**Kick-off: industrial hexacopter for an inspection and rescue operator**

Our customer inspects power lines, maps land and supports fire crews. It flies and repairs its own fleet, mostly from vans, and wants a battery hexacopter. We'll build 300 a year.

What it must do:
- Carry 10 kg in all at five payload stations. Any of the four under the body may take the full 10 kg; the forward one takes a camera of up to 3 kg. Payloads end in a shoe made for a slot 44 mm wide and 8 mm high, and may hang 350 mm below their station.
- Hover for 36 minutes with 10 kg, drawing no more than 3,300 W.
- Weigh 18.2 kg ready to fly, without payload.
- Have its motors on a circle of 1,650 mm, for which the landing pads are marked.
- Run on two of the customer's packs: 44.4 V, 22 Ah, 4.5 kg, 230 x 128 x 81 mm, with contacts in one end, a groove underneath and a lock hole in each side. If one pack fails, the other must bring the aircraft home.
- Break down without tools into pieces that fit a case 750 mm long.
- Let the crew replace a damaged rotor, with its motor and electronics, on site and without tools.
- Work in rain and dust to IP54, from -10 to 45 °C.
- Survive a loaded landing at 3 g, even if one end of the landing gear touches first.

Parts and assembly should cost no more than €9,500, without packs and payload. Tooling may cost €120,000.

We machine, mould and assemble. We have no carbon lay-up room and won't build one for this job, so any carbon must be bought in stock forms or as catalogue parts.

# The design

**What 36 minutes leaves for the rotors**

Two packs hold 2 x 22 Ah x 44.4 V = 1,954 Wh. Over 0.6 h that is 3,260 W with nothing in reserve, so hover efficiency comes first. Neighbouring motors on a 1,650 mm circle stand 825 mm apart. I choose 31 inch propellers, with a tip radius of 394 mm, which leaves about 35 mm between tips. A 28 inch propeller would leave more air, but ideal hover power rises as the diameter falls, here by 11 %.

The parts chosen below add up to an estimated 21.6 kg, over the target. I therefore size the loads for 31.6 kg with payload, which is 51.7 N a rotor in hover. For control I want nearly twice that, and size the structure for 95 N.

**A frame that carries, a shell that floats**

A one-piece carbon hull would be lightest, but we can't lay it up, and buying it in would strain the cost target. A load-bearing moulded nylon hull is cheap but soft. With damp nylon at 1 GPa and carbon tube at 80 GPa, a nylon stub 43 mm across with a 3 mm wall has less than a twentieth of the bending stiffness of a 35 x 32 mm tube.

So I separate the jobs. Six bought carbon spars, 35 x 32 mm, are bonded and riveted into a milled 7075 hub. At this design load a spar takes 95 N x 0.754 m = 72 N m at the hub's mouth, or 56 MPa on its 1,268 mm³ section modulus. The PA6 shell, moulded hollow in a closed mould and trimmed, keeps weather out and carries only its covers. Heat and damp can change its length by 0.65 %, or 1.6 mm at a stub's end. Each stub therefore slides on an O-ring and ends 2.5 mm short of the socket's flange. The frame's feet pass through oversize holes filled with elastic sealant.

**Arms that a crew can change**

Hinged arms would fold quickly, but their leads would flex at every fold, and a damaged arm would still need tools. I make each arm a plug-in unit with its motor, speed controller and propeller. It is 655 mm long with the blades folded inward.

An alloy spigot enters a slit socket. Two hinged jaws squeeze the socket, drawn together by a cam lever. Screwed collars would be simpler, but need a key. A pin on the spigot keeps the motor upright and enters its slit before the contacts meet. A second pin, in the lever, drops into the spigot, so the lever can't shut on an arm that isn't home. Connectors are coded by rotor direction.

**Direct drive and folding blades**

A one-piece propeller is 788 mm long and misses the 750 mm case, so the blades fold. They are bought carbon pairs, each turning on a steel bush between PTFE washers. Centrifugal force holds them straight in flight.

I estimate 3.5 N m and 3,200 rpm for a peak of 92 N. A motor of 100 rpm/V needs 32 V for that speed, plus its losses, which the packs can give without a reducer. At 0.095 N m/A the torque takes 37 A, against 45 A for the motor and 60 A for the controller. Two sealed 6901 bearings carry the shaft. Loaded hover takes about 2.0 N m. A motor with a 12 mm stack, good for a continuous 1.8 N m, would fall a tenth short of that. I take a 15 mm stack, since copper and cooling surface grow with its length: 1.8 x 15 / 12 = 2.25 N m. I specify 2.2 N m at 45 °C, a tenth above the estimate. With the 10 kg hung 78 mm to one side, though, that side's rotor lifts about 3 N more and takes 2.1 N m. The motor's temperature needs a test, and the stack must grow if it runs too hot.

At 1,800 pods a year, motor mount and cover are A380 die castings. They have drafted walls, and cooling fins cast under the controller. Milling thin-walled pods from solid would cost machine time on each one. Arm sockets, spigots and shafts are round and therefore turned.

**Packs and payloads hang from the hub**

Packs under the canopy would mean opening the weather seal at each change. I put them side by side in a rack below, sliding out to the rear. Each bay leaves 0.8 mm a side. A stud stops the pack and a spring plunger locks it. The rack is mainly laser-cut sheet and plate, which needs no tooling, and four M5 screws hold it to feet of the hub, so its load never enters the nylon.

Four payload mounts sit under the rack and one under the nose. Each has a T-slot for the shoe and a plunger. Hung from the shell, the nose one would leave its 3 kg to O-rings and sealant. It hangs from the rack instead, whose front beam runs forward under the belly as a fork. At 3 g, camera and mount pull with 94 N, 93 mm ahead of the fork's root. That is 8.7 N m, or 46 MPa on the 188 mm³ of its two prongs.

The rack's floor is 6.35 mm thick. In a floor of 4.76 mm, 10 kg in a payload of full height, centred 175 mm below a side mount, would cause about 117 MPa for each g fore and aft. The thicker one sees 117 x (4.76 / 6.35)² = 66 MPa. It stays flat, as plate so thick could crack in a tight bend, and the front panel is screwed to the rack's frames.

**Legs, and a landing on one skid end**

Payloads 350 mm tall set the leg length: the rack's mounts end 428 mm above the ground. Two legs splay by 18 degrees to skids 687 mm apart. Each strut plugs into a milled socket, where a thumb screw clamps it and a snap button retains it if the screw works loose.

At 3 g half the loaded weight is 465 N. At a skid's end, 235 mm from the middle, it twists the side spar with 109 N m. It also bends the spar at the hub with 465 N x 266 mm = 124 N m, or 98 MPa, more than flight does. The twist adds 109 N m / (2 x 1,268 mm³) = 43 MPa of shear. An aluminium hardpoint bonded round the spar takes the twist at about 1.3 MPa in the glue. The skid tube is worse off: 465 N x 213 mm to the tee gives 99 N m. In a 16 x 13 mm tube that would be 436 MPa, and its break could tip the aircraft with rotors turning. The skids are therefore cut from the struts' 25 x 22 mm tube: 99 N m on 614 mm³ is 161 MPa. That leaves the struts as the weak spot. At its socket's mouth, 159 mm inboard of the skid, a strut is bent by 109 N m x cos 18° = 104 N m fore and aft and by 465 N x 159 mm = 74 N m sideways. Together that is 128 N m, or 208 MPa, and a strut's break could tip the aircraft too.

**One pack must be enough**

Each pack feeds the power board through its own ideal diode, so a failed pack can't drain the other. Loaded hover on one pack takes about 3,900 W / 44.4 V = 88 A, against a path designed for 150 A. Two 14 AWG leads and a signal pair run inside each arm, with slack so that the pod's cover can come down with its plugs in. The flight controller has two separate 5 V supplies.

**Building and opening it**

Hardpoints and hub go into the open shell first. The spars then slide in through the stubs and are glued and riveted. Rack, legs, nose and electronics follow, and the canopy closes on its gasket. Canopy and nose cap are moulded in ASA, which stands sunlight. Arms and packs go on last and come off first in service.

**Check against the brief**

- Payload of 10 kg: to be tested. The estimated peak thrust is 550 N, 1.8 times the loaded weight. The weak spot is the floor under a side mount in hard braking, with 66 MPa for each g.
- Five stations, 350 mm of height: met, with 428 mm under the rack and more at the nose. The slots are 44 x 8 mm, as the shoes need.
- 36 minutes at 3,300 W: missed. Ideal hover power is 6 x 340 W; at 52 % overall efficiency that is 3,900 W and about 30 minutes to empty packs. At 18.2 kg it would be 3,900 W x (28.2 / 31.6)^1.5 = 3,300 W and 35 minutes, so efficiency must also reach 53 %, which a hover test must show; even then 36 minutes empty the packs, and any reserve needs still less power or a shorter flight.
- 18.2 kg: missed, at an estimated 21.6 kg. Separate frame and shell cost part of the excess. The packs' 9 kg are fixed, so the other 12.6 kg must lose those 3.4 kg. Which parts can give them up has still to be worked out, and the model has no such savings yet.
- Motor circle of 1,650 mm: met, with 2 x (832 mm x cos 5° - 41 mm x sin 5°) = 1,650.5 mm at the top of the bells.
- The customer's two packs: they fit, with 0.8 mm a side and 1.6 mm above. Flight on one: to be tested. Halfway through 30 minutes, one pack has only about 7.5 minutes of loaded hover left, so we must settle with the customer how far out the aircraft may go.
- Case of 750 mm, no tools: met; the longest piece is 655 mm.
- Rotor change on site: met, by lever and plug.
- IP54 and -10 to 45 °C: to be tested.
- Landing at 3 g: to be tested, with the struts, at 208 MPa, as the weak spot. First the strength of struts and spars, clamped and drilled, must be worked out from their maker's data, and thicker tubes chosen if it falls short.
- €9,500 and €120,000 of tooling: not costed. Stock tubes, sheet racks and cast pods serve them, but both sums must be worked out before we order tools.

Weight, efficiency, cost, the carbon tubes' strength and the motor's temperature test hold up the release of the model that follows. If the weight can't be found, would a shorter flight do?

design.py (build123d, millimetres) builds the pieces and their assembly, and ends with product, the parts list, where each made piece names the folder of its shop programs. Its other words: bodies: what moves as one, the first standing still; joins: how the copies of a body hold; joints: a tree, each at 0 in the pose drawn; stops: copies that meet at the end of a range; cables: drawn only; order: each copy with the way it comes from, and how far; show: about six seconds of the product at work; carries: the load of its use; yearly: how many are made in a year; spec: the ratings, loads, sizes and flows of such a product; drives: what moves each axis; tools: tool points with their payload; balances: it walks, flies, swims or balances. Part 1 of 4:

FILE: design.py
"""Industrial hexacopter: 1650 mm wheelbase, six plug-in arms, folding 31 inch propellers, two 22 Ah packs, five payload mounts."""

import functools
import math

from build123d import *


# Layout. The nose points to -y. The six arm axes meet in the hub point.
HUB_Z = 570
DIHEDRAL = 5
ARMS = 6
ARM_L = 832  # hub point to motor axis; the bells then stand on a circle of 1650

# Fuselage, about the hub point. A facet is (point, azimuth, elevation of its normal), and has a mirror image.
HULL_WALL = 3
HULL_R = 7
BELLY_Z, DECK_Z, BOW_Y = -20, 60, -176
HULL_FACETS = [((0, 0, BELLY_Z), 0, -90), ((0, 0, DECK_Z), 0, 90), ((137, 0, 0), 0, 0), ((122, 0, 53), 0, 65),
               ((137, -90, 0), -39, 0), ((98, -117, 63), -41, 42), ((0, BOW_Y, 0), -90, 0), ((0, BOW_Y, 46), -90, 62),
               ((137, 95, 0), 35, 0), ((124, 92, 53), 35, 60), ((0, 174, 0), 90, 0), ((0, 166, 53), 90, 60)]
# Conditioned before it is trimmed, the nylon still grows or shrinks by 0.65 % with warmth and damp, 1.6 at a stub's end. So nothing ties it to the frame: each stub slides on an O-ring
STUB_D, STUB_END, STUB_BLEND = 43, 244, 5
SIDE_ROUND, CORNER_ROUND = 211, 222  # where the stubs have become round
STUB_BORE, STUB_BORE_L, STUB_LEAD_IN = 39.5, 40, 0.5
STUB_SEAL_AT, STUB_SEAL_BORE, STUB_SEAL_CORD, STUB_SEAL_SEAT, STUB_SEAL_GROOVE = 239, 36, 2, 36.5, 2.65
STUB_TOP, SIDE_STUB_R = 42, 8
SIDE_STUB = [(120, 60), (151, 56.5), (194, 50)]  # x, width
RIDGE_W, RIDGE_H = 6, 0.8  # along the flanks of the side stubs
CORNER_STUB = [(140, 76, 58, 11), (198, 56, 50, 11)]  # distance along the arm, width, height, corner radius
HATCH_W, HATCH_L, HATCH_Y, HATCH_R = 164, 204, 10, 20
PAD_X, PAD_Y = 28, 30  # screw pattern of the leg sockets and antenna bases
PAD_L, PAD_W = 40, 41
PAD_GAP, PAD_FOOT_D, PAD_FOOT_L, PAD_HOLE = 1.5, 7.5, 6, 10  # feet carry each pad through the shell and leave it room to move; elastic sealant fills the gaps
PAD_SPOT_D, PAD_SPOT = 8, 1  # seats of the screws' heads
BREATHER_Y, BREATHER_D = -125, 10  # under the canopy, behind its vents

# Centre frame, about the hub point: six carbon spars in a milled hub carry arms, legs and rack.
SPAR_START, SPAR_SEAT = 34, 35.3
HUB_BOTTOM, HUB_TOP, HUB_DECK, HUB_FLOOR = -16, 27, 24, 2.5  # the bottom stays 1 clear of the shell
HUB_WELL, HUB_CORE, HUB_END, HUB_BLANK = 31, 44, 78, 81  # from the hub point: the cable well's walls, the sockets' roots and mouths, the outline
HUB_SOCKET_D, HUB_ARM_W, HUB_RELIEF, HUB_WAY_D = 39.4, 40.4, 14, 29
HUB_RELIEF_ARC, HUB_LUG, HUB_LUG_TOP = (22, 270), [(52, HUB_ARM_W / 2), (61, 30), (69, 30)], 8  # a corner socket keeps one flank, for its lug
FOOT_X, FOOT_Y, FOOT_D, FOOT_HOLE, FOOT_Z, FOOT_TAP = 54, 44, 10, 12, BELLY_Z - 1, 13  # the lugs' feet stand through the belly and carry the rack
HARDPOINT_X, HARDPOINT_END, HARDPOINT_W, HARDPOINT_BOTTOM, HARDPOINT_CHAMFER = 148, 193.5, 39, -14.4, 1.5  # 1.5 clear of the shell's inside
COAX_WAY_W, COAX_WAY_Z, COAX_WAY_END = 12, 35.1, 187
# A side spar slides dry through its hardpoint, and gets its glue for the hub in the open hull. Two rivets then key the hardpoint, and glue is injected into a ring groove until it shows at the inner face.
HARDPOINT_RIVETS_X, HARDPOINT_RIVET_D, GLUE_PORT_D, GLUE_GROOVE_AT, GLUE_GROOVE_W, GLUE_GROOVE_D = (166, 180), 4, 2.5, 175, 3, 36.5
M4_DEPTH, RIVET_D, RIVET_PLAY = 8.3, 3.2, 0.1
RIVET_HOLE, HARDPOINT_RIVET_HOLE = RIVET_D + RIVET_PLAY, HARDPOINT_RIVET_D + RIVET_PLAY
HUB_RIVET_AT, SOCKET_RIVET_AT, SPIGOT_RIVET_AT = 62, 201, 292  # a rivet clocks each bonded tube and backs up its bond

# Canopy and nose cap
SKIN, SKIN_GAP = 2, 0.3
SKIN_R, RIDGE_R, RIB_R = 1, 1.2, 0.8  # inside corners: between walls, under the ridges beside the trough and behind the brow, at the roots of ribs and bosses
CROWN_R = 640
CROWN = [(-215, 46), (-170, 69), (-125, 88), (-80, 99.5), (-35, 104), (10, 105), (55, 103.5), (100, 100), (145, 96), (190, 91)]  # y, height
FLANK = ((122, 0, 57), 0, 50)
CANOPY_FACETS = [FLANK, ((40, -204, 49.5), -50, 57), ((122, -95, 56), -17, 54), ((123, 90, 58), 18, 41)]
CANOPY_PLAN = [(68, -230), (68, -170), (98, -117), (122, -96), (123, 90), (88, 138), (80, 161), (0, 168)]
SKIRT_Z, SKIRT_DRAFT, SKIRT_FOOT = 52, 6, 30
SEAM = [(42, -188), (60, -161), (80, -174)]
TROUGH = [(-110, 55, 95.5), (175, 69, 92)]  # accessory seat: y, half width, floor height
FLANK_PANEL = [(3, -72), (22, -62), (46, 0), (46, 108), (3, 84)]  # up the flank, y
CANOPY_SCREWS = [(x * side, y) for x, y in [(101, -5), (101, 72), (60, -142)] for side in (1, -1)]
ACCESSORY_HOLES = [(x * side, y) for x, y in [(33, -68), (49, 62), (20, 100), (20, 146)] for side in (1, -1)]
CABLE_PORTS = [(-8, 8), (146, 6)]  # y, diameter
VENTS = [(0, -178), (39, -175), (-39, -175)]
WELL_D, WELL_FLOOR = 6.2, 2
GASKET_W, GASKET_INSET, GASKET_T, GASKET_SQUEEZED = 10, 1, 3, 2
NOSE_FACE = ((0, -205, 50), -90, -8)
NOSE_FACETS = [NOSE_FACE, ((40, -204, 50), -55, -9), ((68, -172, 30), -3, 0), ((0, -198, 4), -90, -82), ((0, 0, 120), 0, 90), ((0, -140, 0), 90, 0)]
NOSE_SCREWS = [(42, 34), (-42, 34)]  # x, z
LENS_D, LENS_HOLE, LENS_Z, LENS_Y = 14, 14.2, 21, -203

# Arm coupling, along the arm from the hub point
TAIL_START, SOCKET_START, SOCKET_FLOOR, FLANGE_START, SOCKET_END = 173, 213, 217, 246.5, 276  # the tail is bonded in the spar
SOCKET_BORE, SOCKET_SEAT, SOCKET_FLANGE = 35, 38, 42
SOCKET_SHANK, SOCKET_LAND, LAND_START = 37, STUB_BORE - 0.4, 234  # the stub rides on the land
SEAL_BORE, SEAL_TAPER, SPIGOT_TAPER = 34, (242, 245), (245.5, 248)  # the seal passes the slits untouched
SOCKET_VENT_D, SOCKET_VENT_AT = 1.5, 220  # lets the air ahead of the spigot's seal into the hull
JAW_AT, JAW_W, JAW_R, JAW_GAP = 264, 18, 22, 1
LUG_TOP, LUG_END, DRAW_Y = 8, 32, 26.5
KNUCKLE_Y, KNUCKLE_R, KNUCKLE_ROOM, HINGE_D, HINGE_L = -26, 4.5, 5.5, 4, 16
HINGE_TIGHT, HINGE_FREE = 3.98, 4.03  # reamed for an m6 pin
CAM_R, CAM_THROW, CAM_PAST = 6.2, 0.8, 18  # the cam shuts this many degrees past centre
BARREL_D, LEVER_W, LEVER_L, LEVER_SLOPE = 8, 14, 48, 12
LEVER_TAPER, LEVER_TIP_W, FORK_W, FORK_END, FORK_SAW_D = -20, 8, 5, -6, 40
GRIPS, GRIP_DEPTH = (-27, -32, -37, -42), 0.6  # flutes across the handle
CATCH_L, CATCH_JAW, CATCH_SOCKET, CATCH_SEAT, CATCH_DEPTH = 10, 5, 4.5, 4, 1.9  # a pin of the lever locks the arm, and lets the lever shut only with the arm home
BARREL_Z = LUG_TOP + CAM_R + CAM_THROW * math.cos(math.radians(CAM_PAST))
SPIGOT_START, SPIGOT_END, SPIGOT_BORE, SPIGOT_PLAY = 222, 324, 29.5, 0.09
ORING_AT, ORING_BORE, ORING_CORD, ORING_GROOVE = 238, 31.5, 1.5, 2
KEY_AT, PIN_D, PIN_L, KEY_SLOT, PLAIN_SLOT, KEY_FLARE = 258, 3, 4, 3.2, 1.6, (2, 4)  # the key leads the contacts by 12
RECEPTACLE_D, RECEPTACLE_KEY_R, COUPLER_KEY_W, PLUG_KEY_L, CODES = 24, 13.5, 3.2, 2.5, (0, 90)  # a keyway for each hand of rotor
TUBE_D, TUBE_BORE, TUBE_START = 35, 32, 279
BOND = 0.3  # glue line, on the diameter

# Motor pod, about the point where the motor's axis crosses the arm's
POD_R, POD_TOP, POD_BOTTOM, POD_WALL = 43, 10, -13, 2
POD_SEAL_T, POD_SEAL_SQUEEZED, POD_SEAL_W, STOP_D, COVER_BOSS_W = 2, 1.35, 3, 5.4, 9
POD_RIM = POD_BOTTOM + POD_SEAL_SQUEEZED
NECK_W, NECK_BLEND, ROOM_END = 41, 35, -44
CLAMP_R, CLAMP_START, TUBE_STOP = 19.8, -90, -49
CLAMP_LUGS_X, CLAMP_LUG_W, CLAMP_SCREW_Y = (-83, -74), 6.5, 23.5
CLAMP_SCREWS = [(x, side * CLAMP_SCREW_Y) for x in CLAMP_LUGS_X for side in (1, -1)]
CLAMP_LUG, SLIT_W, SLIT_END, SAW_D = 8, 1.2, -66, 32
SAW_Y = (TUBE_D + SAW_D) / 2 - 2
LOCATING_PINS = [-80, -66]
DECK_UNDER, SEAT_UNDER, MOTOR_PCD = 8, 7, 42
CUP_OUTSIDE, CUP_INSIDE = [(6.5, 2.4), (12.5, SEAT_UNDER)], [(5.5, 3.8), (9.6, 7), (10.2, 8.5), (10.4, POD_TOP)]  # radius, z: a cup in the ceiling shuts the spinning retainer off from the leads
PLUG_W, PLUG_T = 16, 6  # the speed controller's two plugs, oblong
WIRE_WAY, PHASE_SLOT, BASE_NOTCH_W, BASE_NOTCH_AT = (28, 13), (PLUG_W + 1, PLUG_T + 1.5), 19, 17  # each passes its leads with the plug on
PHASE_D, PHASE_PITCH = 3, 4.5  # 14 AWG
COVER_PCD, COVER_T, FIN_H, FIN_W, FIN_PITCH, FIN_REACH = 75, 1.6, 4, 1.8, 6, 36
COVER_SKIRT_R, COVER_SKIRT_ARC, COVER_VENTS, COVER_VENT_W, COVER_VENT_PITCH = 41, 66, 4, 2, 4  # the skirt is open at the screws and the lamp
ESC_L, ESC_W, ESC_H, ESC_SCREWS = 52, 36, 11, [(0, 12), (0, -12)]
LAMP_X, LAMP_SCREWS = -37, 18

# Motor, on the pod's axis
BEARING_BORE, BEARING_D, BEARING_W = 12, 24, 6  # 6901-2RS
BEARING_Z = [8.5, 30]
BEARING_PRESS = 0.01  # the upper seat is pressed, in the middle of M7
BEARING_SLIP = 0.04  # the lower seat is bonded, so that the upper bearing passes it freely
SLEEVE_OUT, SLEEVE_COLLAR_D, SLEEVE_COLLAR_Z = 15, 20.4, (4, 6)  # the collar centres the sleeve in the spacer until the shaft comes
PILOT_D, FLANGE_D, FLANGE_TOP = 28, 52, 16
PILOT_FLOOR = BEARING_Z[0] - 0.3  # the mount's recess is deeper than the pilot, so that the base seats on its flange alone
STATOR_D, STATOR_BORE, STACK_Z, STACK_H, SLOTS, POLES = 74, 30, 19.5, 15, 24, 28
RING_D, AIR_GAP = 81.3, 0.5
MAGNET_T, MAGNET_GAP = 1.4, 2.2  # the rest of the ring is the steel that carries their flux
BELL_D, BELL_Z, BELL_TOP, BELL_WEB, BOSS_D, MOTOR_TOP = 84, 12, 41, 2.2, 30, 47  # cooling air enters by the 2 mm under the bell
SHAFT_HEAD_D, SHAFT_HEAD_H = 16, 2  # centres the propeller hub
SHAFT_END = BEARING_Z[0] + 0.5  # short of the lower bearing's face, so that the retainer clamps rings, sleeve and bell
VANES = 18

# Folding propeller
PROP_PCD = 23
PIVOT_R, HUB_END_R = 45, 12
PLATE_T, PAD_T, BRIDGE_T, ROOT_T, ROOT_R, SHIM_T = 5, 8, 5, 9, 11, 0.5
# A root lies between solid faces, the bridge and the rim of its pad, which take lift and a flap moment of 7.4 N m at 9 MPa in the washers. The bush is matched to its stack for the end play.
# The spring lies under the root, in a recess that keeps flight loads off it: 20 N and 750 MPa, which hold a parked blade three times over
WAVE_BORE, WAVE_D, WAVE_T, WAVE_GAP, WAVE_H, WAVES = 8.4, 16, 0.15, 0.7, 1.1, 3
EYE_D, ROOT_PLAY, WAVE_SEAT_D = 8, 0.05, WAVE_D + 0.5
BUSH_D, BUSH_L, PAD_RIM = EYE_D - 0.05, ROOT_T + 2 * SHIM_T + WAVE_GAP, PAD_T + WAVE_GAP - ROOT_PLAY
POST_X, POST_D = 28, 7
BLADE_Z, BRIDGE_Z = MOTOR_TOP + PAD_T + WAVE_GAP + SHIM_T + ROOT_T / 2, MOTOR_TOP + PAD_T + BUSH_L
BLADE = [(52, 7, -7, 4.4, 0, 0, 0), (78, 16, -16, 4.4, 8, 1.5, 0.5), (108, 21, -23, 4.4, 15, 3.5, 2), (143, 26, -31, 4.4, 16, 4.5, 3), (184, 29, -34, 4.3, 14, 4.5, 3.5),
         (230, 28, -29, 3.8, 12, 4.5, 3.5), (281, 24, -21, 3.1, 10, 4.5, 3), (336, 18, -14, 2.5, 8.5, 4.5, 2.5), (394, 11, -7, 1.8, 7, 4, 2)]

# Legs, about the middle of the skid, z up the strut
SKID_X, SKID_L, SKID_D, SKID_BORE = 343.54, 470, 25, 22  # the struts' tube: a 3 g landing on one end puts 161 MPa into the skid and 208 into its strut
SLEEVE_D, SLEEVE_L = 34, 100
SPLAY, LEG_L = 18, 565.77
STRUT_D, STRUT_BORE, STRUT_START = 25, 22, 18.5
STRUT_SEAT, TEE_BOND, SLEEVE_BORE = STRUT_D + 0.08, 0.2, SKID_D - 1
TEE_D, TEE_TOP, TEE_SLEEVE_D, TEE_L, TEE_SCREW_Z = 30, 44.5, 29, 44, 26.5
LEG_SOCKET_D, LEG_SOCKET_L, LEG_SOCKET_FLOOR, LEG_FLANGE_T = 30, 52, 8, 5
LEG_SEAM_Z, LEG_SEAM_W, LEG_SEAM_DEPTH, LEG_SEAM_ARC = -24, 0.8, 0.5, 200
LEG_PIN_Z, LEG_CLAMP, LEG_LUG_W = -12, (-19.5, -45), 12
LEG_SAW_D, LEG_SAW_END = 40, (-30.5, -36)
# A snap button in the strut springs into a hole on the socket's inner side, and keeps the leg on however slack its screw is; a finger presses it in with 6 N
SNAP_Z, SNAP_D, SNAP_TIP, SNAP_HOLE = -16.5, 6, 16.5, 6.5
FINGER_R, FINGER_DEPTH = 10, 2  # a groove across the socket lets the finger follow the button in, until its dome slides under the wall
SNAP_L, SNAP_W, SNAP_T, SNAP_BEND_R, SNAP_PRESS = 45, 8, 0.5, 2.5, 0.2

# Satellite antennas
GNSS_X, GNSS_D, GNSS_H = 173, 27.5, 42.5
GNSS_FLANGE_T, GNSS_SEAT, GNSS_RIM, GNSS_CUP_D, GNSS_WALL, GNSS_SKIRT_W, GNSS_FLARE = 3, 6, 12, GNSS_D + 0.3, 1.5, 3.2, 30
GNSS_PORT_D, GNSS_NUT_ROOM = 26, 14
SMA_D, SMA_PITCH, SMA_L, SMA_HOLE, SMA_PANEL, SMA_AF, SMA_NUT_T = 6.35, 0.706, 11, 6.5, 2.5, 8, 2  # SMA bulkhead jack, 1/4-36
SMA_MATED, SMA_DROP, SMA_TAIL = 5, 5, 12  # the thread's length in the antenna; the lead leaves sideways, so far behind the panel and from the axis

# Battery rack, about the middle of its floor's top face
RACK_Z, FLOOR_T, FLOOR_W = 460, 6.35, 282  # 10 kg, 175 under a side mount, put 66 MPa into the floor for each g fore and aft
FRAME_X, FRAME_T, FRAME_L = 136, 6.35, 190  # a pack has 0.8 a side
BEAM_Y, BEAM_W, BEAM_T = FOOT_Y, 19.05, 6.35
NUT_HEAD_T = 1
FRAME_H = HUB_Z + FOOT_Z - BEAM_T - RACK_Z
FLOOR_SCREWS_Y, BEAM_SCREWS_Y = (-76, 0, 76), (-4, 4)
FRONT_T, FRONT_KNEE, FRONT_LEAN, FRONT_SCREW, FRONT_FOOT = 1.21, 48, 15, 9, 3.25  # two rows of screws hold the panel, the lower one in the frames' bottom rails
LOCK_Y, LOCK_Z, ACCESSORY_Z = -BEAM_Y, 27, 12
LOCK_D, LOCK_THREAD, LOCK_PIN, LOCK_TRAVEL, LOCK_AF, LOCK_HEX, LOCK_KNOB_D, LOCK_TOP = 6, 6, 4, 5, 8, 3, 11, 14  # index plunger
STUD_Y, STUD_HOLE, STUD_HEAD_D, STUD_GROOVE = 88, 4.1, 7, (9, 5)  # a stud in each bay stops the pack at its lock, and bars one that is upside down
PACK_L, PACK_W, PACK_H, PACK_FRONT, PACK_LEAD_IN, PACK_HOLE = 230, 128, 81, -72, 4, 4.8
DOCK_L, DOCK_T, DOCK_H, DOCK_SCREWS, DOCK_FOOT, DOCK_FOOT_Y = 44, 16, 24, 54, 3, -5.5
FLOOR_PORT, FLOOR_PORT_D = (110, -78.5), 14  # the leads pass it one by one, small plug first, before its split grommet comes
FLOOR_WINDOW = [(8, -46), (128, -46), (128, 82), (25, 82), (25, 28), (8, 18)]
MOUNT_W, MOUNT_L, MOUNT_H, MOUNT_NECK, MOUNT_R = 56, 40, 19, 7, 2
MOUNT_SCREWS = [(x, y) for x in (-17.5, 17.5) for y in (-11, 11)]
MOUNT_WINDOW, SHOE_W, SHOE_T, SHOE_LIP = (24, 22), 44, 8, 3
RACK_MOUNTS = [(-78, -68), (0, -68), (78, -68), (0, 48)]
NOSE_FORK_W, NOSE_FORK_GAP, NOSE_FORK_END, NOSE_FORK_ROOT = 64, 36, -151, -94  # the rack's front beam carries the nose tray, so that the shell bears none of it
TRAY_Z, TRAY_T, TRAY_MOUNT_Y = 526.5, 3.04, -187
TRAY_PLAN = [(28, -206), (65, -166), (53, -122), (34, -107)]
CHEEK_X, CHEEK_T, CHEEK_SCREWS_Y = 26, 7.94, (-144, -116)
BLOCK_Y, BLOCK_L, BLOCK_SCREW_X, BLOCK_SCREWS_Y = -62, 46, 129, (-5, 5)
AERIAL_SEAT, AERIAL_SPLAY, AERIALS_Y = (140, -13), 29, (-16, 16)
PADDLE_KNUCKLE = 15

POWER_BOARD_W, POWER_BOARD_L, POWER_BOARD_T, POWER_BOARD_Y = 130, 144, 2, -14
PILLARS = [(x, y) for y in (-FOOT_Y, FOOT_Y) for x in (-FOOT_X, FOOT_X)]
LOW_POST, PILLAR_H, BOARD_POST, POST_STUD = 25, 15, 8, 6
POWER_BOARD_Z = HUB_LUG_TOP + LOW_POST
SHELF_Z, SHELF_T = POWER_BOARD_Z + POWER_BOARD_T + PILLAR_H, 1.9
SHELF_W, SHELF_FRONT, SHELF_REAR = 148, -68, 106  # with their guard off, a key reaches the packs' terminals through the hatch
MAIN_BOARD_W, MAIN_BOARD_L, MAIN_BOARD_T, MAIN_BOARD_Y = 140, 76, 1.6, 68
THERMAL_PAD_AT, THERMAL_PAD_W, THERMAL_PAD_L = (18, MAIN_BOARD_Y - 9.5), 15, 10  # under the 24 V converter's chip and diode
TONGUE_TIP, TONGUE_W = 9.5, 15  # the deck's tongue carries the thermal pad
REAR_POSTS = [(-FOOT_X, 101), (FOOT_X, 101)]
BOARD_POSTS = PILLARS[2:] + REAR_POSTS
PILOT_W, PILOT_L, PILOT_H = 72, 48, 20
# On four hollow dampers the controller's 70 g bounce at 23 Hz and sway at 16; of the blades' 61 to 108 Hz a sixth or less gets through
DAMPER_H, DAMPER_D, DAMPER_WALL, DAMPER_HUB_D, DAMPER_BALL = 12, 15, 0.7, 7, (3.5, 11.5)
DAMPERS = [(x, y) for x in (-28, 28) for y in (-17, 17)]
UNIT_W, UNIT_L, UNIT_X, UNIT_Y, RADIO_H, RECEIVER_H = 48, 40, 25, -47, 18, 14
UNIT_SCREWS = [(-18, -14), (18, 14)]
SIDE_UNIT_W, SIDE_UNIT_L, SIDE_UNIT_H, SIDE_UNIT_X, SIDE_UNIT_Y = 32, 46, 12, 56, 2
SIDE_UNIT_SCREWS = [(-10, -17), (10, 17)]
ARM_PORTS = [(65, 41, 0), (10, 72, 90), (-10, 72, 90), (-65, 41, 180), (-65, -13, 180), (65, -13, 0)]  # on the power board: x, y, the way the plug faces
PACK_TERMINALS, PACK_DATA_PORT, LUG_Z = {1: (28, -64), -1: (54, -64)}, (12, -65), 9  # plus and minus of the right pack; the left one's mirror them
PRESS_ROWS, PRESS_PITCH, PRESS_HOLE = 5, 2.54, 1.475  # pins of a 250 A press-fit terminal with an M6 thread
AUX_PORTS, SENSE_PORT, BOARD_R = {"supply": (34, 72, 90), "backup": (-34, 72, 90)}, (0, -65), 4
HOOD_T, HOOD_FRONT, HOOD_DROP, HOOD_WALLS_X, HOOD_BRIDGE, HOOD_EAR = 1.6, -90, 15, (18.5, 41, 65), 5, 12  # the guard over the packs' terminals
HOOD_SCREWS = [(side * (HOOD_WALLS_X[-1] + (HOOD_T - HOOD_EAR) / 2), SHELF_FRONT + HOOD_EAR / 2) for side in (1, -1)]
SIGNAL_PORTS = [(x, 32) for x in (45, 25, -25, -45, -35, 35)]  # on the main board, arm by arm
PAYLOAD_PORTS = [(-63, -4), (-63, 9), (63, -4), (63, 9), (63, 22)]
MAIN_PORTS = {"supply": (14.5, 32), "backup": (-14.5, 32), "sense": (0, 32), **{port: (x, -32) for port, x in {"switch": -62, "receiver": -44, "controller": -15, "buses": 11, "camera": 30, "radio": 44, "link": 62}.items()}}
PACK_PORT, BELLY_PORT, BELLY_PORT_D = (82, -79), (112, -79), 25  # each passes its leads' plugs and lugs
CAMERA_PORT_D, TRAY_PORT_D, TRAY_PORT_Y = 10, 20, -156
GUARD_X, GUARD_L = 95, 56  # rubber on the front panel's edge, where the leads pass

BASE = (Align.CENTER, Align.CENTER, Align.MIN)
HANG = (Align.CENTER, Align.CENTER, Align.MAX)
KEY = (Align.MIN, Align.CENTER, Align.MIN)
PITCH = {3: 0.5, 4: 0.7, 5: 0.8, 6: 1}
CLEAR = {3: 3.4, 4: 4.5, 5: 5.5}
SUNK = {3: 6.8, 5: 11.3}  # countersinks for ISO 10642
M3_DEPTH = 9
CORNER_R, WIDE_CORNER_R = 3.5, 6.5  # inside corners of milled pieces


def sin(angle):
    return math.sin(math.radians(angle))


def cos(angle):
    return math.cos(math.radians(angle))


def tan(angle):
    return math.tan(math.radians(angle))


def ring_of(diameter, count, start=0):
    return [(diameter / 2 * cos(start + 360 * i / count), diameter / 2 * sin(start + 360 * i / count)) for i in range(count)]


def both_sides(half):
    """A closed outline from its right half, which runs from front to rear."""
    return [*half, *[(-x, y) for x, y in reversed(half) if x]]


def facet_plane(facet, inset=0, side=1):
    (x, y, z), azimuth, elevation = facet
    normal = Vector(side * cos(elevation) * cos(azimuth), cos(elevation) * sin(azimuth), sin(elevation))
    return Plane(Vector(side * x, y, z) - normal * inset, z_dir=normal)


def facet_planes(facets, inset):
    return [facet_plane(f, inset, side) for f in facets for side in ((1, -1) if abs(cos(f[1]) * cos(f[2])) > 0.01 else (1,))]


@functools.cache
def faceted(facets, radius, inset=0):
    """The convex body within the facets, all edges rounded."""
    with BuildPart() as body:
        Box(600, 600, 400)
        for plane in facet_planes(facets, radius):
            split(bisect_by=plane, keep=Keep.BOTTOM)
        offset(amount=radius - inset, kind=Kind.ARC)
    return body.part


def inset_outline(points, by):
    """An anticlockwise polygon with each side moved inward."""
    moved = []
    for before, here, after in zip([points[-1], *points], points, [*points[1:], points[0]]):
        a, b = ((Vector(q) - Vector(p)).normalized().rotate(Axis.Z, 90) for p, q in ((before, here), (here, after)))
        moved.append(tuple(Vector(here) + (a + b) * (by / (1 + a.dot(b))))[:2])
    return moved


def turned(points):
    """The section (radius, z) of a round piece."""
    with BuildSketch(Plane.XZ, mode=Mode.PRIVATE) as section:
        Polygon(*points, align=None)
    return section.sketch.faces()[0]


# Where the links stand
HUB = Pos(0, 0, HUB_Z)
ARM_AXES = [Rot(0, 0, 360 / ARMS * k) * Rot(0, -DIHEDRAL, 0) for k in range(ARMS)]
ALONG = Rot(0, 90, 0)  # lays a turned piece along the arm
STUB_MOUTHS = [axis * Pos(STUB_END, 0, 0) * ALONG for axis in ARM_AXES]
SIDES = [Rot(0, 0, 0), Rot(0, 0, 180)]
LEGS = [side * Pos(SKID_X, 0, SLEEVE_D / 2) * Rot(0, -SPLAY, 0) for side in SIDES]
LEG_PADS = [HUB.inverse() * leg * Pos(0, 0, LEG_L) for leg in LEGS]
GNSS_PADS = [side * Pos(GNSS_X, 0, STUB_TOP + PAD_GAP) for side in SIDES]
PAD_SCREWS = [(x * PAD_X / 2, y * PAD_Y / 2) for x in (1, -1) for y in (1, -1)]
DECK_NUTS = [Pos(x, y, DECK_Z) for x, y in CANOPY_SCREWS]
BOW_NUTS = [Pos(x, BOW_Y, z) * Rot(90, 0, 0) for x, z in NOSE_SCREWS]
FEET = [Pos(x, y, FOOT_Z) * Rot(180, 0, 0) for x, y in PILLARS]
BELLY_PORTS = [Pos(side * x, y, BELLY_Z) * Rot(180, 0, 0) for x, y in (PACK_PORT, BELLY_PORT) for side in (1, -1)]
CAMERA_PORT, TRAY_PORT, BREATHER = Pos(0, BOW_Y, LENS_Z) * Rot(90, 0, 0), Pos(0, TRAY_PORT_Y, BELLY_Z) * Rot(180, 0, 0), Pos(0, BREATHER_Y, DECK_Z)
STUB_ROOFS, STUB_FLOORS = ([pad * Pos(0, 0, -PAD_GAP) for pad in pads] for pads in (GNSS_PADS, [pad * Rot(180, 0, 0) for pad in LEG_PADS]))
HULL_HOLES = [*[(at, 5) for at in DECK_NUTS + BOW_NUTS], *[(at * Pos(0, 0, FOOT_Z - BELLY_Z), FOOT_HOLE) for at in FEET],
              *[(at, BELLY_PORT_D) for at in BELLY_PORTS], (CAMERA_PORT, CAMERA_PORT_D), (TRAY_PORT, TRAY_PORT_D), (BREATHER, BREATHER_D),
              *[(at, GNSS_PORT_D) for at in STUB_ROOFS], *[(at * Pos(x, y), PAD_HOLE) for at in STUB_ROOFS + STUB_FLOORS for x, y in PAD_SCREWS]]


def hull(inset=0):
    return faceted(tuple(HULL_FACETS), HULL_R, inset)


def stub_outline(plane, width, height, radius):
    """Four flats and four corner arcs. With no width given it is a circle in the same eight pieces."""
    if width:
        a, b, r = width / 2 - radius, height / 2 - radius, radius
        quarter = [(a + r, 0), (a + r, b), (a + r * cos(45), b + r * sin(45)), (a, b + r)]
    else:
        quarter = [(radius * cos(t), radius * sin(t)) for t in (0, 18, 45, 72)]
    top = (0, height / 2 if width else radius)
    half = [*quarter, top, *[(-x, y) for x, y in quarter[:0:-1]]]
    points = [plane.from_local_coords(p) for p in [*half, *[(-x, -y) for x, y in half]]]
    runs = [[points[(i + j) % 16] for j in range(3)] for i in range(1, 16, 2)]
    return Wire([Edge.make_line(p, r) if width and i % 2 else Edge.make_three_point_arc(p, q, r) for i, (p, q, r) in enumerate(runs)])


def stub(side, inset):
    """An arm stub along +x. The two side stubs are flat on top for the antenna and square to the leg below."""
    across = Plane(ARM_AXES[0] * Location(Plane.YZ))
    if side:
        pad, rows = STUB_FLOORS[0].position, []
        for x, width in SIDE_STUB:
            low = pad.Z + (max(x, SIDE_STUB[1][0]) - pad.X) * tan(SPLAY) + inset / cos(SPLAY)
            rows.append((Plane.YZ.shift_origin((0, 0, (low + STUB_TOP - inset) / 2)).offset(x), width - 2 * inset, STUB_TOP - inset - low, SIDE_STUB_R - inset))
    else:
        rows = [(across.offset(s), width - 2 * inset, height - 2 * inset, radius - inset) for s, width, height, radius in CORNER_STUB]
    rows += [(across.offset(s), 0, 0, STUB_D / 2 - inset) for s in (SIDE_ROUND if side else CORNER_ROUND, STUB_END - inset)]
    return Solid.make_loft([stub_outline(*row) for row in rows], ruled=True)


def stub_ridge(flank):
    """The crease along one flank of a side stub, at the height of the arm's axis."""
    rows = [(x / cos(DIHEDRAL), width / 2) for x, width in SIDE_STUB] + [(SIDE_ROUND, STUB_D / 2), (STUB_END - 1, STUB_D / 2)]
    return Solid.make_loft([Wire.make_polygon([(ARM_AXES[0] * Pos(s, flank * (half + out), z)).position for out, z in ((-RIDGE_H, RIDGE_W), (RIDGE_H, 0), (-RIDGE_H, -RIDGE_W))])
                            for s, half in rows], ruled=True)


@functools.cache
def fuselage_form(inset=0, arms=range(ARMS)):
    with BuildPart() as form:
        add(hull(inset))
        for k in arms:
            body, arm = form.part, stub(k % 3 == 0, inset).rotate(Axis.Z, 360 / ARMS * k)
            add(arm)
            fillet(new_edges(body, arm, combined=form.part), STUB_BLEND + inset)
        if not inset:
            add([stub_ridge(flank).moved(side) for side in SIDES for flank in (1, -1)])
    return form.part


def make_fuselage():
    with BuildPart() as shell:
        add(fuselage_form())
        add(fuselage_form(HULL_WALL), mode=Mode.SUBTRACT)
        r = STUB_BORE / 2
        bore = revolve(turned([(0, 1), (0, -STUB_BORE_L - r * tan(31)), (r, -STUB_BORE_L), (r, -STUB_LEAD_IN), (r + STUB_LEAD_IN + 1, 1)]), Axis.Z, mode=Mode.PRIVATE)
        add([bore.moved(mouth) for mouth in STUB_MOUTHS], mode=Mode.SUBTRACT)
        with BuildSketch(Plane.XY.offset(DECK_Z)):
            with Locations((0, HATCH_Y)):
                RectangleRounded(HATCH_W, HATCH_L, HATCH_R)
        extrude(amount=-2 * HULL_WALL, mode=Mode.SUBTRACT)
        add([Solid.make_cylinder(d / 2, 2 * HULL_WALL + 1).moved(at * Pos(0, 0, -HULL_WALL - 1)) for at, d in HULL_HOLES], mode=Mode.SUBTRACT)
    return shell.part


LUG_FLANKS = {1: -1, 2: 1, 4: -1, 5: 1}  # arm: the side of its lug
HUB_RIVETS = [axis * Pos(HUB_RIVET_AT, 0, HUB_SOCKET_D / 2) for axis in ARM_AXES]
HARDPOINT_RIVETS, HARDPOINT_RIVET_DEPTH = [Pos(x, 0, COAX_WAY_Z) for x in HARDPOINT_RIVETS_X], 7
TURNED_RIVETS = [(ARM_AXES[0] * ALONG).inverse() * at for at in HARDPOINT_RIVETS]  # all spars and sockets are drilled alike; the outer rivet takes the socket's tail too


def hub_outline(lugs):
    """The plan of the six sockets, with or without the lugs."""
    half, corners = HUB_ARM_W / 2, []
    for k in range(ARMS):
        flanks = {side: [*(HUB_LUG if lugs and LUG_FLANKS.get(k) == side else []), (HUB_BLANK, half)] for side in (1, -1)}
        corners += [Vector(x, y).rotate(Axis.Z, 360 / ARMS * k) for x, y in [*[(x, -y) for x, y in flanks[-1]], *flanks[1][::-1], (half / tan(180 / ARMS), half)]]
    with BuildSketch() as outline:
        Polygon(*corners, align=None)
        fillet([v for v in outline.vertices() if Vector(v).length < HUB_BLANK], WIDE_CORNER_R)
    return outline.sketch


def hub_hexagon(apothem):
    with BuildSketch() as outline:
        RegularPolygon(apothem, ARMS, major_radius=False, rotation=180 / ARMS)
        fillet(outline.vertices(), WIDE_CORNER_R)
    return outline.sketch


def hub_relief(k):
    """What is cut away round a socket, seen along its spar."""
    with BuildSketch(Plane.YZ) as relief:
        if k in LUG_FLANKS:
            start, sweep = HUB_RELIEF_ARC
            with BuildLine(mode=Mode.PRIVATE):
                way = CenterArc((0, 0), (HUB_SOCKET_D + HUB_RELIEF) / 2, start if LUG_FLANKS[k] > 0 else 180 - start - sweep, sweep)
            SlotArc(way, HUB_RELIEF)
        else:
            Circle(HUB_SOCKET_D / 2 + HUB_RELIEF)
            Circle(HUB_SOCKET_D / 2, mode=Mode.SUBTRACT)
    return relief.sketch


def make_centre_hub():
    """Joins the six spars; the rack hangs from its lugs and the avionics stand on them."""
    seat, way = SPAR_SEAT / 2, HUB_WAY_D / 2
    bore = revolve(turned([(0, HUB_WELL - 3), (way, HUB_WELL - 3), (way, SPAR_START), (seat, SPAR_START), (seat, HUB_END - 0.6), (seat + 0.6, HUB_END), (0, HUB_END)]), Axis.Z)
    with BuildPart() as frame:
        for lugs, top in ((False, HUB_TOP), (True, HUB_LUG_TOP)):
            extrude(hub_outline(lugs).moved(Pos(0, 0, HUB_BOTTOM)), amount=top - HUB_BOTTOM, dir=(0, 0, 1))
        with Locations(*[(x, y, FOOT_Z) for x, y in PILLARS]):
            Cylinder(FOOT_D / 2, HUB_BOTTOM - FOOT_Z, align=BASE)
        for apothem, floor in ((HUB_CORE + 4, HUB_DECK), (HUB_WELL, HUB_BOTTOM + HUB_FLOOR)):
            extrude(hub_hexagon(apothem).moved(Pos(0, 0, floor)), amount=HUB_TOP - floor, mode=Mode.SUBTRACT)
        for k, axis in enumerate(ARM_AXES):
            split(bisect_by=Plane(axis * Pos(HUB_END, 0, 0) * ALONG), keep=Keep.BOTTOM)
            extrude(hub_relief(k).moved(axis * Pos(HUB_END, 0, 0)), amount=HUB_CORE - HUB_END, dir=Plane(axis).x_dir, mode=Mode.SUBTRACT)
            add(bore.moved(axis * ALONG), mode=Mode.SUBTRACT)
        with Locations(*HUB_RIVETS):
            Hole(RIVET_HOLE / 2, 4)
        with Locations(*FEET):
            Hole(2.5, FOOT_TAP)  # M5
        with Locations(*[(x, y, HUB_LUG_TOP) for x, y in PILLARS]):
            Hole(1.5, M3_DEPTH)
    return frame.part


def make_spar():
    with BuildPart() as spar:
        with BuildSketch(Plane.XY.offset(SPAR_START)):
            Circle(TUBE_D / 2)
            Circle(TUBE_BORE / 2, mode=Mode.SUBTRACT)
        extrude(amount=SOCKET_START - SPAR_START)
        with Locations(Pos(-TUBE_D / 2, 0, HUB_RIVET_AT) * Rot(0, -90, 0), SOCKET_RIVET):
            Hole(RIVET_HOLE / 2, 4)
        with Locations(*TURNED_RIVETS):
            Hole(HARDPOINT_RIVET_HOLE / 2, HARDPOINT_RIVET_DEPTH)
    return spar.part


def crowned(y, half, top, reach, flare=0):
    """A cross-section at y: an arc of the crown's radius, and two sides that run up or down by reach."""
    edge = top - half ** 2 / (2 * CROWN_R)
    arc = Edge.make_three_point_arc((half, y, edge), (0, y, top), (-half, y, edge))
    return Wire([arc, *Wire.make_polygon([(-half, y, edge), (-half - flare, y, edge + reach), (half + flare, y, edge + reach), (half, y, edge)], close=False).edges()])


@functools.cache
def dome(inset=0):
    """The skin that canopy and nose cap share: a crowned top, cut by the flank and shoulder facets."""
    rises = [(b[1] - a[1]) / (b[0] - a[0]) for a, b in zip([CROWN[0], *CROWN], [*CROWN[1:], CROWN[-1]])]
    with BuildPart() as body:
        add(Solid.make_loft([crowned(y, 150, z - inset * math.hypot(1, rise), -z - 10) for (y, z), rise in zip(CROWN, rises)]))
        for plane in facet_planes(CANOPY_FACETS, inset):
            split(bisect_by=plane, keep=Keep.BOTTOM)
        tops = [f for f in body.faces() if f.normal_at().Z > 0.3]
        fillet([e for e in body.edges() if sum(e in f.edges() for f in tops) == 2], 8 - inset)
    return body.part


def skirt(inset=0):
    plan = both_sides(CANOPY_PLAN)
    rings = [Wire.make_polygon([(x, y, z) for x, y in inset_outline(plan, inset + (z - SKIRT_Z) * tan(SKIRT_DRAFT))]) for z in (SKIRT_FOOT, 115)]
    return Solid.make_loft(rings, ruled=True)


def trough(inset=0):
    with BuildPart() as seat:
        add(Solid.make_loft([crowned(y, half + inset * 0.6, z - inset, 30, 16) for y, half, z in TROUGH], ruled=True))
        fillet(seat.faces().sort_by(Axis.Z)[0].edges().sort_by(SortBy.LENGTH)[-2:], SKIN_R + inset)
    return seat.part


def ahead_of_seam(gap):
    with BuildPart() as region:
        with BuildSketch():
            Polygon(*both_sides([(SEAM[-1][0], -260), *[(x, y + gap) for x, y in reversed(SEAM)]]), align=None)
        extrude(amount=150, both=True)
    return region.part


@functools.cache
def canopy_form():
    with BuildPart() as form:
        add(dome())
        add(trough(), mode=Mode.SUBTRACT)
        add(skirt(), mode=Mode.INTERSECT)
    return form.part


def trough_floor(x, y):
    (y0, _, z0), (y1, _, z1) = TROUGH
    return z0 + (z1 - z0) * (y - y0) / (y1 - y0) - x * x / (2 * CROWN_R)

def screw_well(depth):
    """The hole of a sunk screw, from the seat of its boss upward."""
    return revolve(turned([(0, -1), (CLEAR[3] / 2, -1), (CLEAR[3] / 2, WELL_FLOOR), (WELL_D / 2, WELL_FLOOR), (WELL_D / 2 + depth * tan(1), depth), (0, depth)]), Axis.Z, mode=Mode.PRIVATE)


def screw_boss(depth):
    return Solid.make_cone(WELL_D / 2 + 1.4, WELL_D / 2 + 1.4 + depth * tan(1), depth)


def canopy_ribs():
    """What hangs under the canopy: the wall that presses the gasket, and the screw bosses."""
    with BuildPart() as ribs:
        for grow, taper, mode in ((1.2, -0.5, Mode.ADD), (-1.2, 0.5, Mode.SUBTRACT)):
            with BuildSketch(Plane.XY.offset(DECK_Z + GASKET_SQUEEZED)):
                with Locations((0, HATCH_Y)):
                    RectangleRounded(HATCH_W + GASKET_W + 2 + grow, HATCH_L + GASKET_W + 2 + grow, HATCH_R + GASKET_W / 2 + 1 + grow / 2)
            extrude(amount=48, taper=taper, mode=mode)
        add([screw_boss(45).moved(at * Pos(0, 0, NUT_HEAD_T)) for at in DECK_NUTS])
        with Locations(*[(x, y, trough_floor(x, y) - 8) for x, y in ACCESSORY_HOLES]):
            Cone(2.7, 2.9, 10, align=BASE)
    return ribs.part


@functools.cache
def canopy_room():
    """The hollow under the canopy, with its corners rounded."""
    with BuildPart() as sides:
        add(skirt(SKIN))
        fillet(sides.edges().filter_by(lambda edge: edge.bounding_box().size.Z > 1), SKIN)
    with BuildPart() as room:
        add(dome(SKIN))
        for tool, mode, radius in ((trough(SKIN), Mode.SUBTRACT, RIDGE_R), (sides.part, Mode.INTERSECT, SKIN_R), (canopy_ribs(), Mode.SUBTRACT, RIB_R)):
            before = room.part
            add(tool, mode=mode)
            corners = new_edges(before, tool, combined=room.part)
            fillet([edge for edge in corners if edge.center().Y < TROUGH[-1][0] - 1 and edge.center().Z > SKIRT_FOOT + 1], radius)
    return room.part


def canopy_holes():
    """What is sunk into the canopy from above."""
    return [*[Solid.make_cylinder(d / 2, 10).moved(Pos(0, y, trough_floor(0, y) - 5)) for y, d in CABLE_PORTS],
            *[screw_well(50).moved(at * Pos(0, 0, NUT_HEAD_T)) for at in DECK_NUTS],
            *[Solid.make_cone(1.15, 1.3, 12).moved(Pos(x, y, trough_floor(x, y) - 6.5)) for x, y in ACCESSORY_HOLES],
            *[Solid.make_cylinder(1.5, 16).moved(Pos(x, y, DECK_Z - 3)) for x, y in VENTS]]


def flank_panels():
    point, _, elevation = FLANK
    flank = Plane(point, x_dir=(-sin(elevation), 0, cos(elevation)), z_dir=(cos(elevation), 0, sin(elevation)))
    rings = [Wire.make_polygon([flank.from_local_coords((u, -y, z)) for u, y in inset_outline(FLANK_PANEL, by)]) for z, by in ((-0.4, -0.6), (0.8, 1.2))]
    panel = Solid.make_loft(rings, ruled=True)
    return [panel, panel.mirror(Plane.YZ)]


def make_canopy():
    with BuildPart() as canopy:
        add(canopy_form())
        add(flank_panels())
        add([hull(-SKIN_GAP), ahead_of_seam(SKIN_GAP / 2)], mode=Mode.SUBTRACT)
        add(canopy_holes(), mode=Mode.SUBTRACT)
        add(canopy_room(), mode=Mode.SUBTRACT)
    return canopy.part


@functools.cache
def nose_form(inset=0):
    with BuildPart() as form:
        add(faceted(tuple(NOSE_FACETS), 6, inset))
        before = form.part
        add(dome(inset), mode=Mode.INTERSECT)
        if inset:
            fillet(new_edges(before, dome(inset), combined=form.part), RIDGE_R)
    return form.part


LENS = Pos(0, LENS_Y, LENS_Z) * Rot(90, 0, 0)


def nose_relief():
    """What is sunk into the nose from the front: face panel round the lens's hood, light slot and cheek scoops."""
    face, cuts = facet_plane(NOSE_FACE), []
    panels = [(face, [(-25, 9), (-20, 9), (-7, 33), (7, 33), (20, 9), (25, 9), (34, 45), (-34, 45)], 0.7), (face, [(-26, 39), (26, 39), (26, 42), (-26, 42)], 1.2)]
    panels += [(facet_plane(NOSE_FACETS[1], 0, side), [(side * x, z) for x, z in [(44, 10), (58, 12), (61, 42), (51, 42)]][::side], 0.7) for side in (1, -1)]
    for plane, outline, depth in panels:
        rings = [Wire.make_polygon([Axis((x, 0, z), (0, 1, 0)).intersect(plane.offset(out)) for x, z in inset_outline(outline, by)]) for out, by in ((1, -0.5), (-depth, 0.5))]
        cuts.append(Solid.make_loft(rings, ruled=True))
    return cuts


def nose_room():
    """The hollow behind the nose, less the screw bosses and the camera's sleeve."""
    bosses = [*[screw_boss(30).moved(at * Pos(0, 0, NUT_HEAD_T)) for at in BOW_NUTS], Solid.make_cone(LENS_D / 2 + 1.5, LENS_D / 2 + 1.8, 10).moved(LENS * Pos(0, 0, -10))]
    with BuildPart() as room:
        add(nose_form(SKIN + 0.4))
        before = room.part
        add(bosses, mode=Mode.SUBTRACT)
        fillet(new_edges(before, *bosses, combined=room.part), RIB_R)
    return room.part


def nose_holes():
    return [*[screw_well(32).moved(at * Pos(0, 0, NUT_HEAD_T)) for at in BOW_NUTS], Solid.make_cylinder(LENS_HOLE / 2, 14).moved(LENS * Pos(0, 0, -11))]


def nose_outside():
    with BuildPart() as form:
        add(nose_form())
        add(nose_relief(), mode=Mode.SUBTRACT)
        add(Solid.make_cone(LENS_D / 2 + 4.8, LENS_D / 2 + 1.2, 5).moved(LENS * Pos(0, 0, -5.5)))  # lens bezel
    return form.part


def make_nose_cap():
    with BuildPart() as cap:
        add(nose_outside())
        add([nose_room(), fuselage_form(-SKIN_GAP, (4, 5))], mode=Mode.SUBTRACT)
        add(ahead_of_seam(-SKIN_GAP / 2) + nose_form(2 * SKIN), mode=Mode.INTERSECT)  # the skin ends at the seam, and the bosses reach past it
        add(nose_holes(), mode=Mode.SUBTRACT)
    return cap.part


JAW_SEAT, SLIT_START = (JAW_AT - JAW_W / 2 - 0.1, JAW_AT + JAW_W / 2 + 0.1), FLANGE_START + 3.5
STUB_SEAL_WALLS = (STUB_SEAL_AT - STUB_SEAL_GROOVE / 2, STUB_SEAL_AT + STUB_SEAL_GROOVE / 2)
SOCKET_PIN, COLLAR_PIN = Pos(SOCKET_SEAT / 2, 0, JAW_AT) * Rot(0, 90, 0), Pos(0, JAW_R) * Rot(-90, 0, 0)
DRAW_HOLE, KEY_PIN = Pos(DRAW_Y, LUG_TOP) * Rot(-90, 0, 0), Pos(0, SOCKET_BORE / 2, KEY_AT) * Rot(-90, 0, 0)
SOCKET_RIVET, SPIGOT_RIVET = Pos(0, TUBE_D / 2, SOCKET_RIVET_AT) * Rot(-90, 0, 0), Pos(TUBE_D / 2, 0, SPIGOT_RIVET_AT) * Rot(0, 90, 0)
SOCKET_VENT = Pos(0, SOCKET_SHANK / 2, SOCKET_VENT_AT) * Rot(-90, 0, 0)
JAW_CATCH = Rot(0, 0, -LEVER_SLOPE) * Rot(-90, 0, 0)  # z runs out along the lever's pin, from the arm's axis
TURNED_CATCH = Pos(0, 0, JAW_AT) * Rot(0, 0, 90) * JAW_CATCH

SOCKET_SLITS = [(1, KEY_SLOT), (-1, PLAIN_SLOT)]  # they let the jaws shut the mouth; only one takes the key, so no arm goes in upside down
THROAT = (KNUCKLE_Y + (KNUCKLE_R + CORNER_R) * cos(15), -(KNUCKLE_R + CORNER_R) * sin(15))  # centre of the blend from knuckle to seat


def make_arm_socket():
    tail, bore, seal, hole, groove = (TUBE_BORE - BOND) / 2, SOCKET_BORE / 2, SEAL_BORE / 2, RECEPTACLE_D / 2 + 0.05, JAW_SEAT
    shank, land, gland, (near, far) = SOCKET_SHANK / 2, SOCKET_LAND / 2, STUB_SEAL_SEAT / 2, STUB_SEAL_WALLS
    with BuildPart() as socket:
        revolve(turned([(SPIGOT_BORE / 2, TAIL_START), (tail - 0.4, TAIL_START), (tail, TAIL_START + 0.4), (tail, SOCKET_START), (shank - 0.6, SOCKET_START), (shank, SOCKET_START + 0.6),
                        (shank, LAND_START), (land, LAND_START + 2), (land, near), (gland, near), (gland, far), (land, far),
                        (land, FLANGE_START), (SOCKET_FLANGE / 2, FLANGE_START), (SOCKET_FLANGE / 2, groove[0]), (SOCKET_SEAT / 2, groove[0]), (SOCKET_SEAT / 2, groove[1]), (SOCKET_FLANGE / 2 - 0.5, groove[1]),
                        (SOCKET_FLANGE / 2 - 0.5, SOCKET_END - 0.5), (SOCKET_FLANGE / 2 - 1, SOCKET_END), (bore + 0.5, SOCKET_END), (bore, SOCKET_END - 1), (bore, SEAL_TAPER[1]), (seal, SEAL_TAPER[0]),
                        (seal, SOCKET_FLOOR), (hole, SOCKET_FLOOR), (hole, SOCKET_START), (SPIGOT_BORE / 2, SOCKET_START)]), Axis.Z)
        for side, width in SOCKET_SLITS:
            with BuildSketch(Plane.XZ):
                with Locations((0, SOCKET_END)):
                    SlotOverall(2 * (SOCKET_END - SLIT_START), width, rotation=90)
                if width == KEY_SLOT:
                    Polygon(*both_sides([(width / 2, SOCKET_END - KEY_FLARE[1]), (width / 2 + KEY_FLARE[0], SOCKET_END)]), align=None)
            extrude(amount=-side * SOCKET_FLANGE, mode=Mode.SUBTRACT)
        with Locations(*[Pos(0, 0, SOCKET_START) * Rot(0, 0, code) for code in CODES]):
            Box(RECEPTACLE_KEY_R, COUPLER_KEY_W, SOCKET_FLOOR - SOCKET_START, align=KEY, mode=Mode.SUBTRACT)
        for at, d in ((SOCKET_PIN, KEY_SLOT), (TURNED_CATCH * Pos(0, 0, SOCKET_SEAT / 2), CATCH_SOCKET), (SOCKET_RIVET, RIVET_HOLE), (SOCKET_VENT, SOCKET_VENT_D)):
            with Locations(at):
                Hole(d / 2, PIN_L)
        with Locations(TURNED_RIVETS[1]):
            Hole(HARDPOINT_RIVET_HOLE / 2, HARDPOINT_RIVET_DEPTH)
    return socket.part


def clamp_jaw(hinge_hole):
    """Half of the collar, flat in xy."""
    with BuildPart() as jaw:
        with BuildSketch() as outline:
            Circle(JAW_R)
            Polygon((0, 0), (LUG_END, 0), (LUG_END, LUG_TOP), (0, LUG_TOP), align=None)
            Polygon((0, 0), (-JAW_R * cos(35), JAW_R * sin(35)), (KNUCKLE_Y - KNUCKLE_R * cos(40), KNUCKLE_R * sin(40)), (KNUCKLE_Y, 0), align=None)
            with Locations((0, JAW_GAP)):
                Rectangle(80, 40, align=(Align.CENTER, Align.MAX), mode=Mode.SUBTRACT)
            Polygon((KNUCKLE_Y, 0), THROAT, (THROAT[0], KNUCKLE_R), align=None)
            with Locations(THROAT):
                Circle(CORNER_R, mode=Mode.SUBTRACT)
            Circle(SOCKET_SEAT / 2, mode=Mode.SUBTRACT)
            with Locations((KNUCKLE_Y, 0)):
                Circle(KNUCKLE_R)
            fillet(outline.vertices().sort_by_distance((JAW_R - 1.5, LUG_TOP))[0], CORNER_R)
        extrude(amount=JAW_W / 2, both=True)
        with Locations((KNUCKLE_Y, 0, -0.1)):
            Cylinder(KNUCKLE_ROOM, JAW_W, align=BASE, mode=Mode.SUBTRACT)
            Hole(hinge_hole / 2)
        with Locations(DRAW_HOLE):  # the draw screw is free in both jaws, and turning it sets the clamp
            Hole(CLEAR[4] / 2, LUG_TOP)
    return jaw.part


def make_upper_jaw():
    with BuildPart() as jaw:
        add(clamp_jaw(HINGE_TIGHT))
        with Locations(JAW_CATCH * Pos(0, 0, JAW_R)):
            Hole(CATCH_JAW / 2, PIN_L)
    return jaw.part


def make_lower_jaw():
    with BuildPart() as jaw:
        add(clamp_jaw(HINGE_FREE))
        with Locations(COLLAR_PIN):  # a pin keeps the collar from turning
            Hole(PIN_D / 2, PIN_L)
    return jaw.part


CAM_CENTRE = (CAM_THROW * sin(CAM_PAST), -CAM_THROW * cos(CAM_PAST))
LEVER_FLAT = Rot(0, 0, -LEVER_SLOPE)
LEVER_UNDER = JAW_R - DRAW_Y * sin(LEVER_SLOPE) - BARREL_Z * cos(LEVER_SLOPE)  # shut, the handle lies on the upper jaw
LEVER_CAM = (LEVER_FLAT.inverse() * Pos(*CAM_CENTRE)).position
LEVER_TOP = LEVER_CAM.Y + CAM_R
LEVER_CATCH = Pos(BARREL_Z * sin(LEVER_SLOPE) - DRAW_Y * cos(LEVER_SLOPE), LEVER_TOP) * Rot(-90, 0, 0)


def lever_outline():
    with BuildSketch() as outline:
        Polygon((-LEVER_L, LEVER_UNDER), (LEVER_CAM.X, LEVER_UNDER), (LEVER_CAM.X, LEVER_TOP), (-LEVER_L, LEVER_TOP), align=None)
        with Locations((LEVER_CAM.X, LEVER_CAM.Y)):
            Circle(CAM_R)
        fillet(outline.vertices().group_by(Axis.X)[0], 1.5)
        fillet(outline.vertices().sort_by_distance((-CAM_R, LEVER_UNDER))[0], CORNER_R)
        with Locations(*[(x, LEVER_TOP - GRIP_DEPTH + CORNER_R) for x in GRIPS]):
            Circle(CORNER_R, mode=Mode.SUBTRACT)
    return outline.sketch


def make_clamp_lever():
    """About its barrel, the handle along -x."""
    with BuildPart() as lever:
        extrude(lever_outline(), amount=LEVER_W / 2, both=True)
        Hole(BARREL_D / 2)
        with BuildSketch(Plane.XZ):
            side = [(10, LEVER_W), (LEVER_TAPER, LEVER_W), (LEVER_TAPER, LEVER_W / 2), (-LEVER_L - 1, LEVER_TIP_W / 2)]
            Polygon(*side, *[(x, -z) for x, z in reversed(side)], align=None)
        extrude(amount=2 * CAM_R, both=True, mode=Mode.INTERSECT)
        with Locations((FORK_END + FORK_SAW_D / 2, 0)):
            Cylinder(FORK_SAW_D / 2, FORK_W, mode=Mode.SUBTRACT)  # fork for the draw screw
        with Locations(LEVER_CATCH):
            Hole(PIN_D / 2, CATCH_L)
    return lever.part


def make_clamp_barrel():
    r, half = BARREL_D / 2 - 0.03, LEVER_W / 2
    with BuildPart() as barrel:
        revolve(turned([(0, -half), (r - 0.4, -half), (r, 0.4 - half), (r, half - 0.4), (r - 0.4, half), (0, half)]), Axis.Z)
        Cylinder(2, 2 * BARREL_D, rotation=(90, 0, 0), mode=Mode.SUBTRACT)  # M4
    return barrel.part


def make_arm_spigot():
    plug, nose, glued, groove = (SOCKET_BORE - SPIGOT_PLAY) / 2, (SEAL_BORE - SPIGOT_PLAY) / 2, (TUBE_BORE - BOND) / 2, ORING_BORE / 2
    with BuildPart() as spigot:
        revolve(turned([(SPIGOT_BORE / 2, SPIGOT_START), (nose - 0.6, SPIGOT_START), (nose, SPIGOT_START + 1.5), (nose, ORING_AT - ORING_GROOVE / 2), (groove, ORING_AT - ORING_GROOVE / 2), (groove, ORING_AT + ORING_GROOVE / 2),
                        (nose, ORING_AT + ORING_GROOVE / 2), (nose, SPIGOT_TAPER[0]), (plug, SPIGOT_TAPER[1]), (plug, SOCKET_END), (SOCKET_SEAT / 2 + 0.5, SOCKET_END), (SOCKET_SEAT / 2 + 0.5, TUBE_START - 0.5),
                        (SOCKET_SEAT / 2, TUBE_START), (glued, TUBE_START), (glued, SPIGOT_END - 0.4), (glued - 0.4, SPIGOT_END), (SPIGOT_BORE / 2, SPIGOT_END)]), Axis.Z)
        with Locations(*[Pos(0, 0, SPIGOT_START) * Rot(0, 0, code) for code in CODES]):
            Box(SEAL_BORE, COUPLER_KEY_W, PLUG_KEY_L, align=KEY, mode=Mode.SUBTRACT)
        for at, d, depth in ((KEY_PIN, PIN_D, PIN_L), (TURNED_CATCH * Pos(0, 0, plug), CATCH_SEAT, CATCH_DEPTH), (SPIGOT_RIVET, RIVET_HOLE, PIN_L)):
            with Locations(at):
                Hole(d / 2, depth)
    return spigot.part


CONTACTS = [(5.5, 3, 4), (-5.5, 3, 4), *[(x, -5, 1.5) for x in (-6, -2, 2, 6)]]  # x, y, diameter; they mate one way only
RECEPTACLE_BACK, PLUG_BACK, PLUG_FACE = SOCKET_START - 1, SPIGOT_START + 14, SPIGOT_START - 2
# The pins stand 3.5 deep in a shroud, which the receptacle's oblong nose enters first. The nose of the other hand lies across it, and stops the arm 10 from home with the pins untouched
NOSE_L, NOSE_W, NOSE_R, NOSE_PLAY, NOSE_TIP, NOSE_LEAD_IN, CONTACT_L = 22, 15, 4, 0.2, 230, 0.6, 7
SHROUD_FLOOR = NOSE_TIP + 0.5


def make_arm_receptacle():
    with BuildPart() as body:
        revolve(turned([(0, RECEPTACLE_BACK), (RECEPTACLE_D / 2, RECEPTACLE_BACK), (RECEPTACLE_D / 2, SOCKET_FLOOR), (15, SOCKET_FLOOR), (15, SOCKET_FLOOR + 2), (0, SOCKET_FLOOR + 2)]), Axis.Z)
        with Locations((0, 0, RECEPTACLE_BACK)):
            Box(RECEPTACLE_KEY_R - 0.2, COUPLER_KEY_W - 0.1, SOCKET_FLOOR - RECEPTACLE_BACK, align=KEY)
        with BuildSketch(Plane.XY.offset(SOCKET_FLOOR)):
            RectangleRounded(NOSE_L, NOSE_W, NOSE_R)
        extrude(amount=NOSE_TIP - SOCKET_FLOOR)
        chamfer(body.faces().sort_by(Axis.Z)[-1].edges(), NOSE_LEAD_IN)
        for x, y, d in CONTACTS:
            with Locations((x, y, NOSE_TIP)):
                CounterSinkHole(d / 2, d / 2 + 0.6, 9, 90)
    return body.part
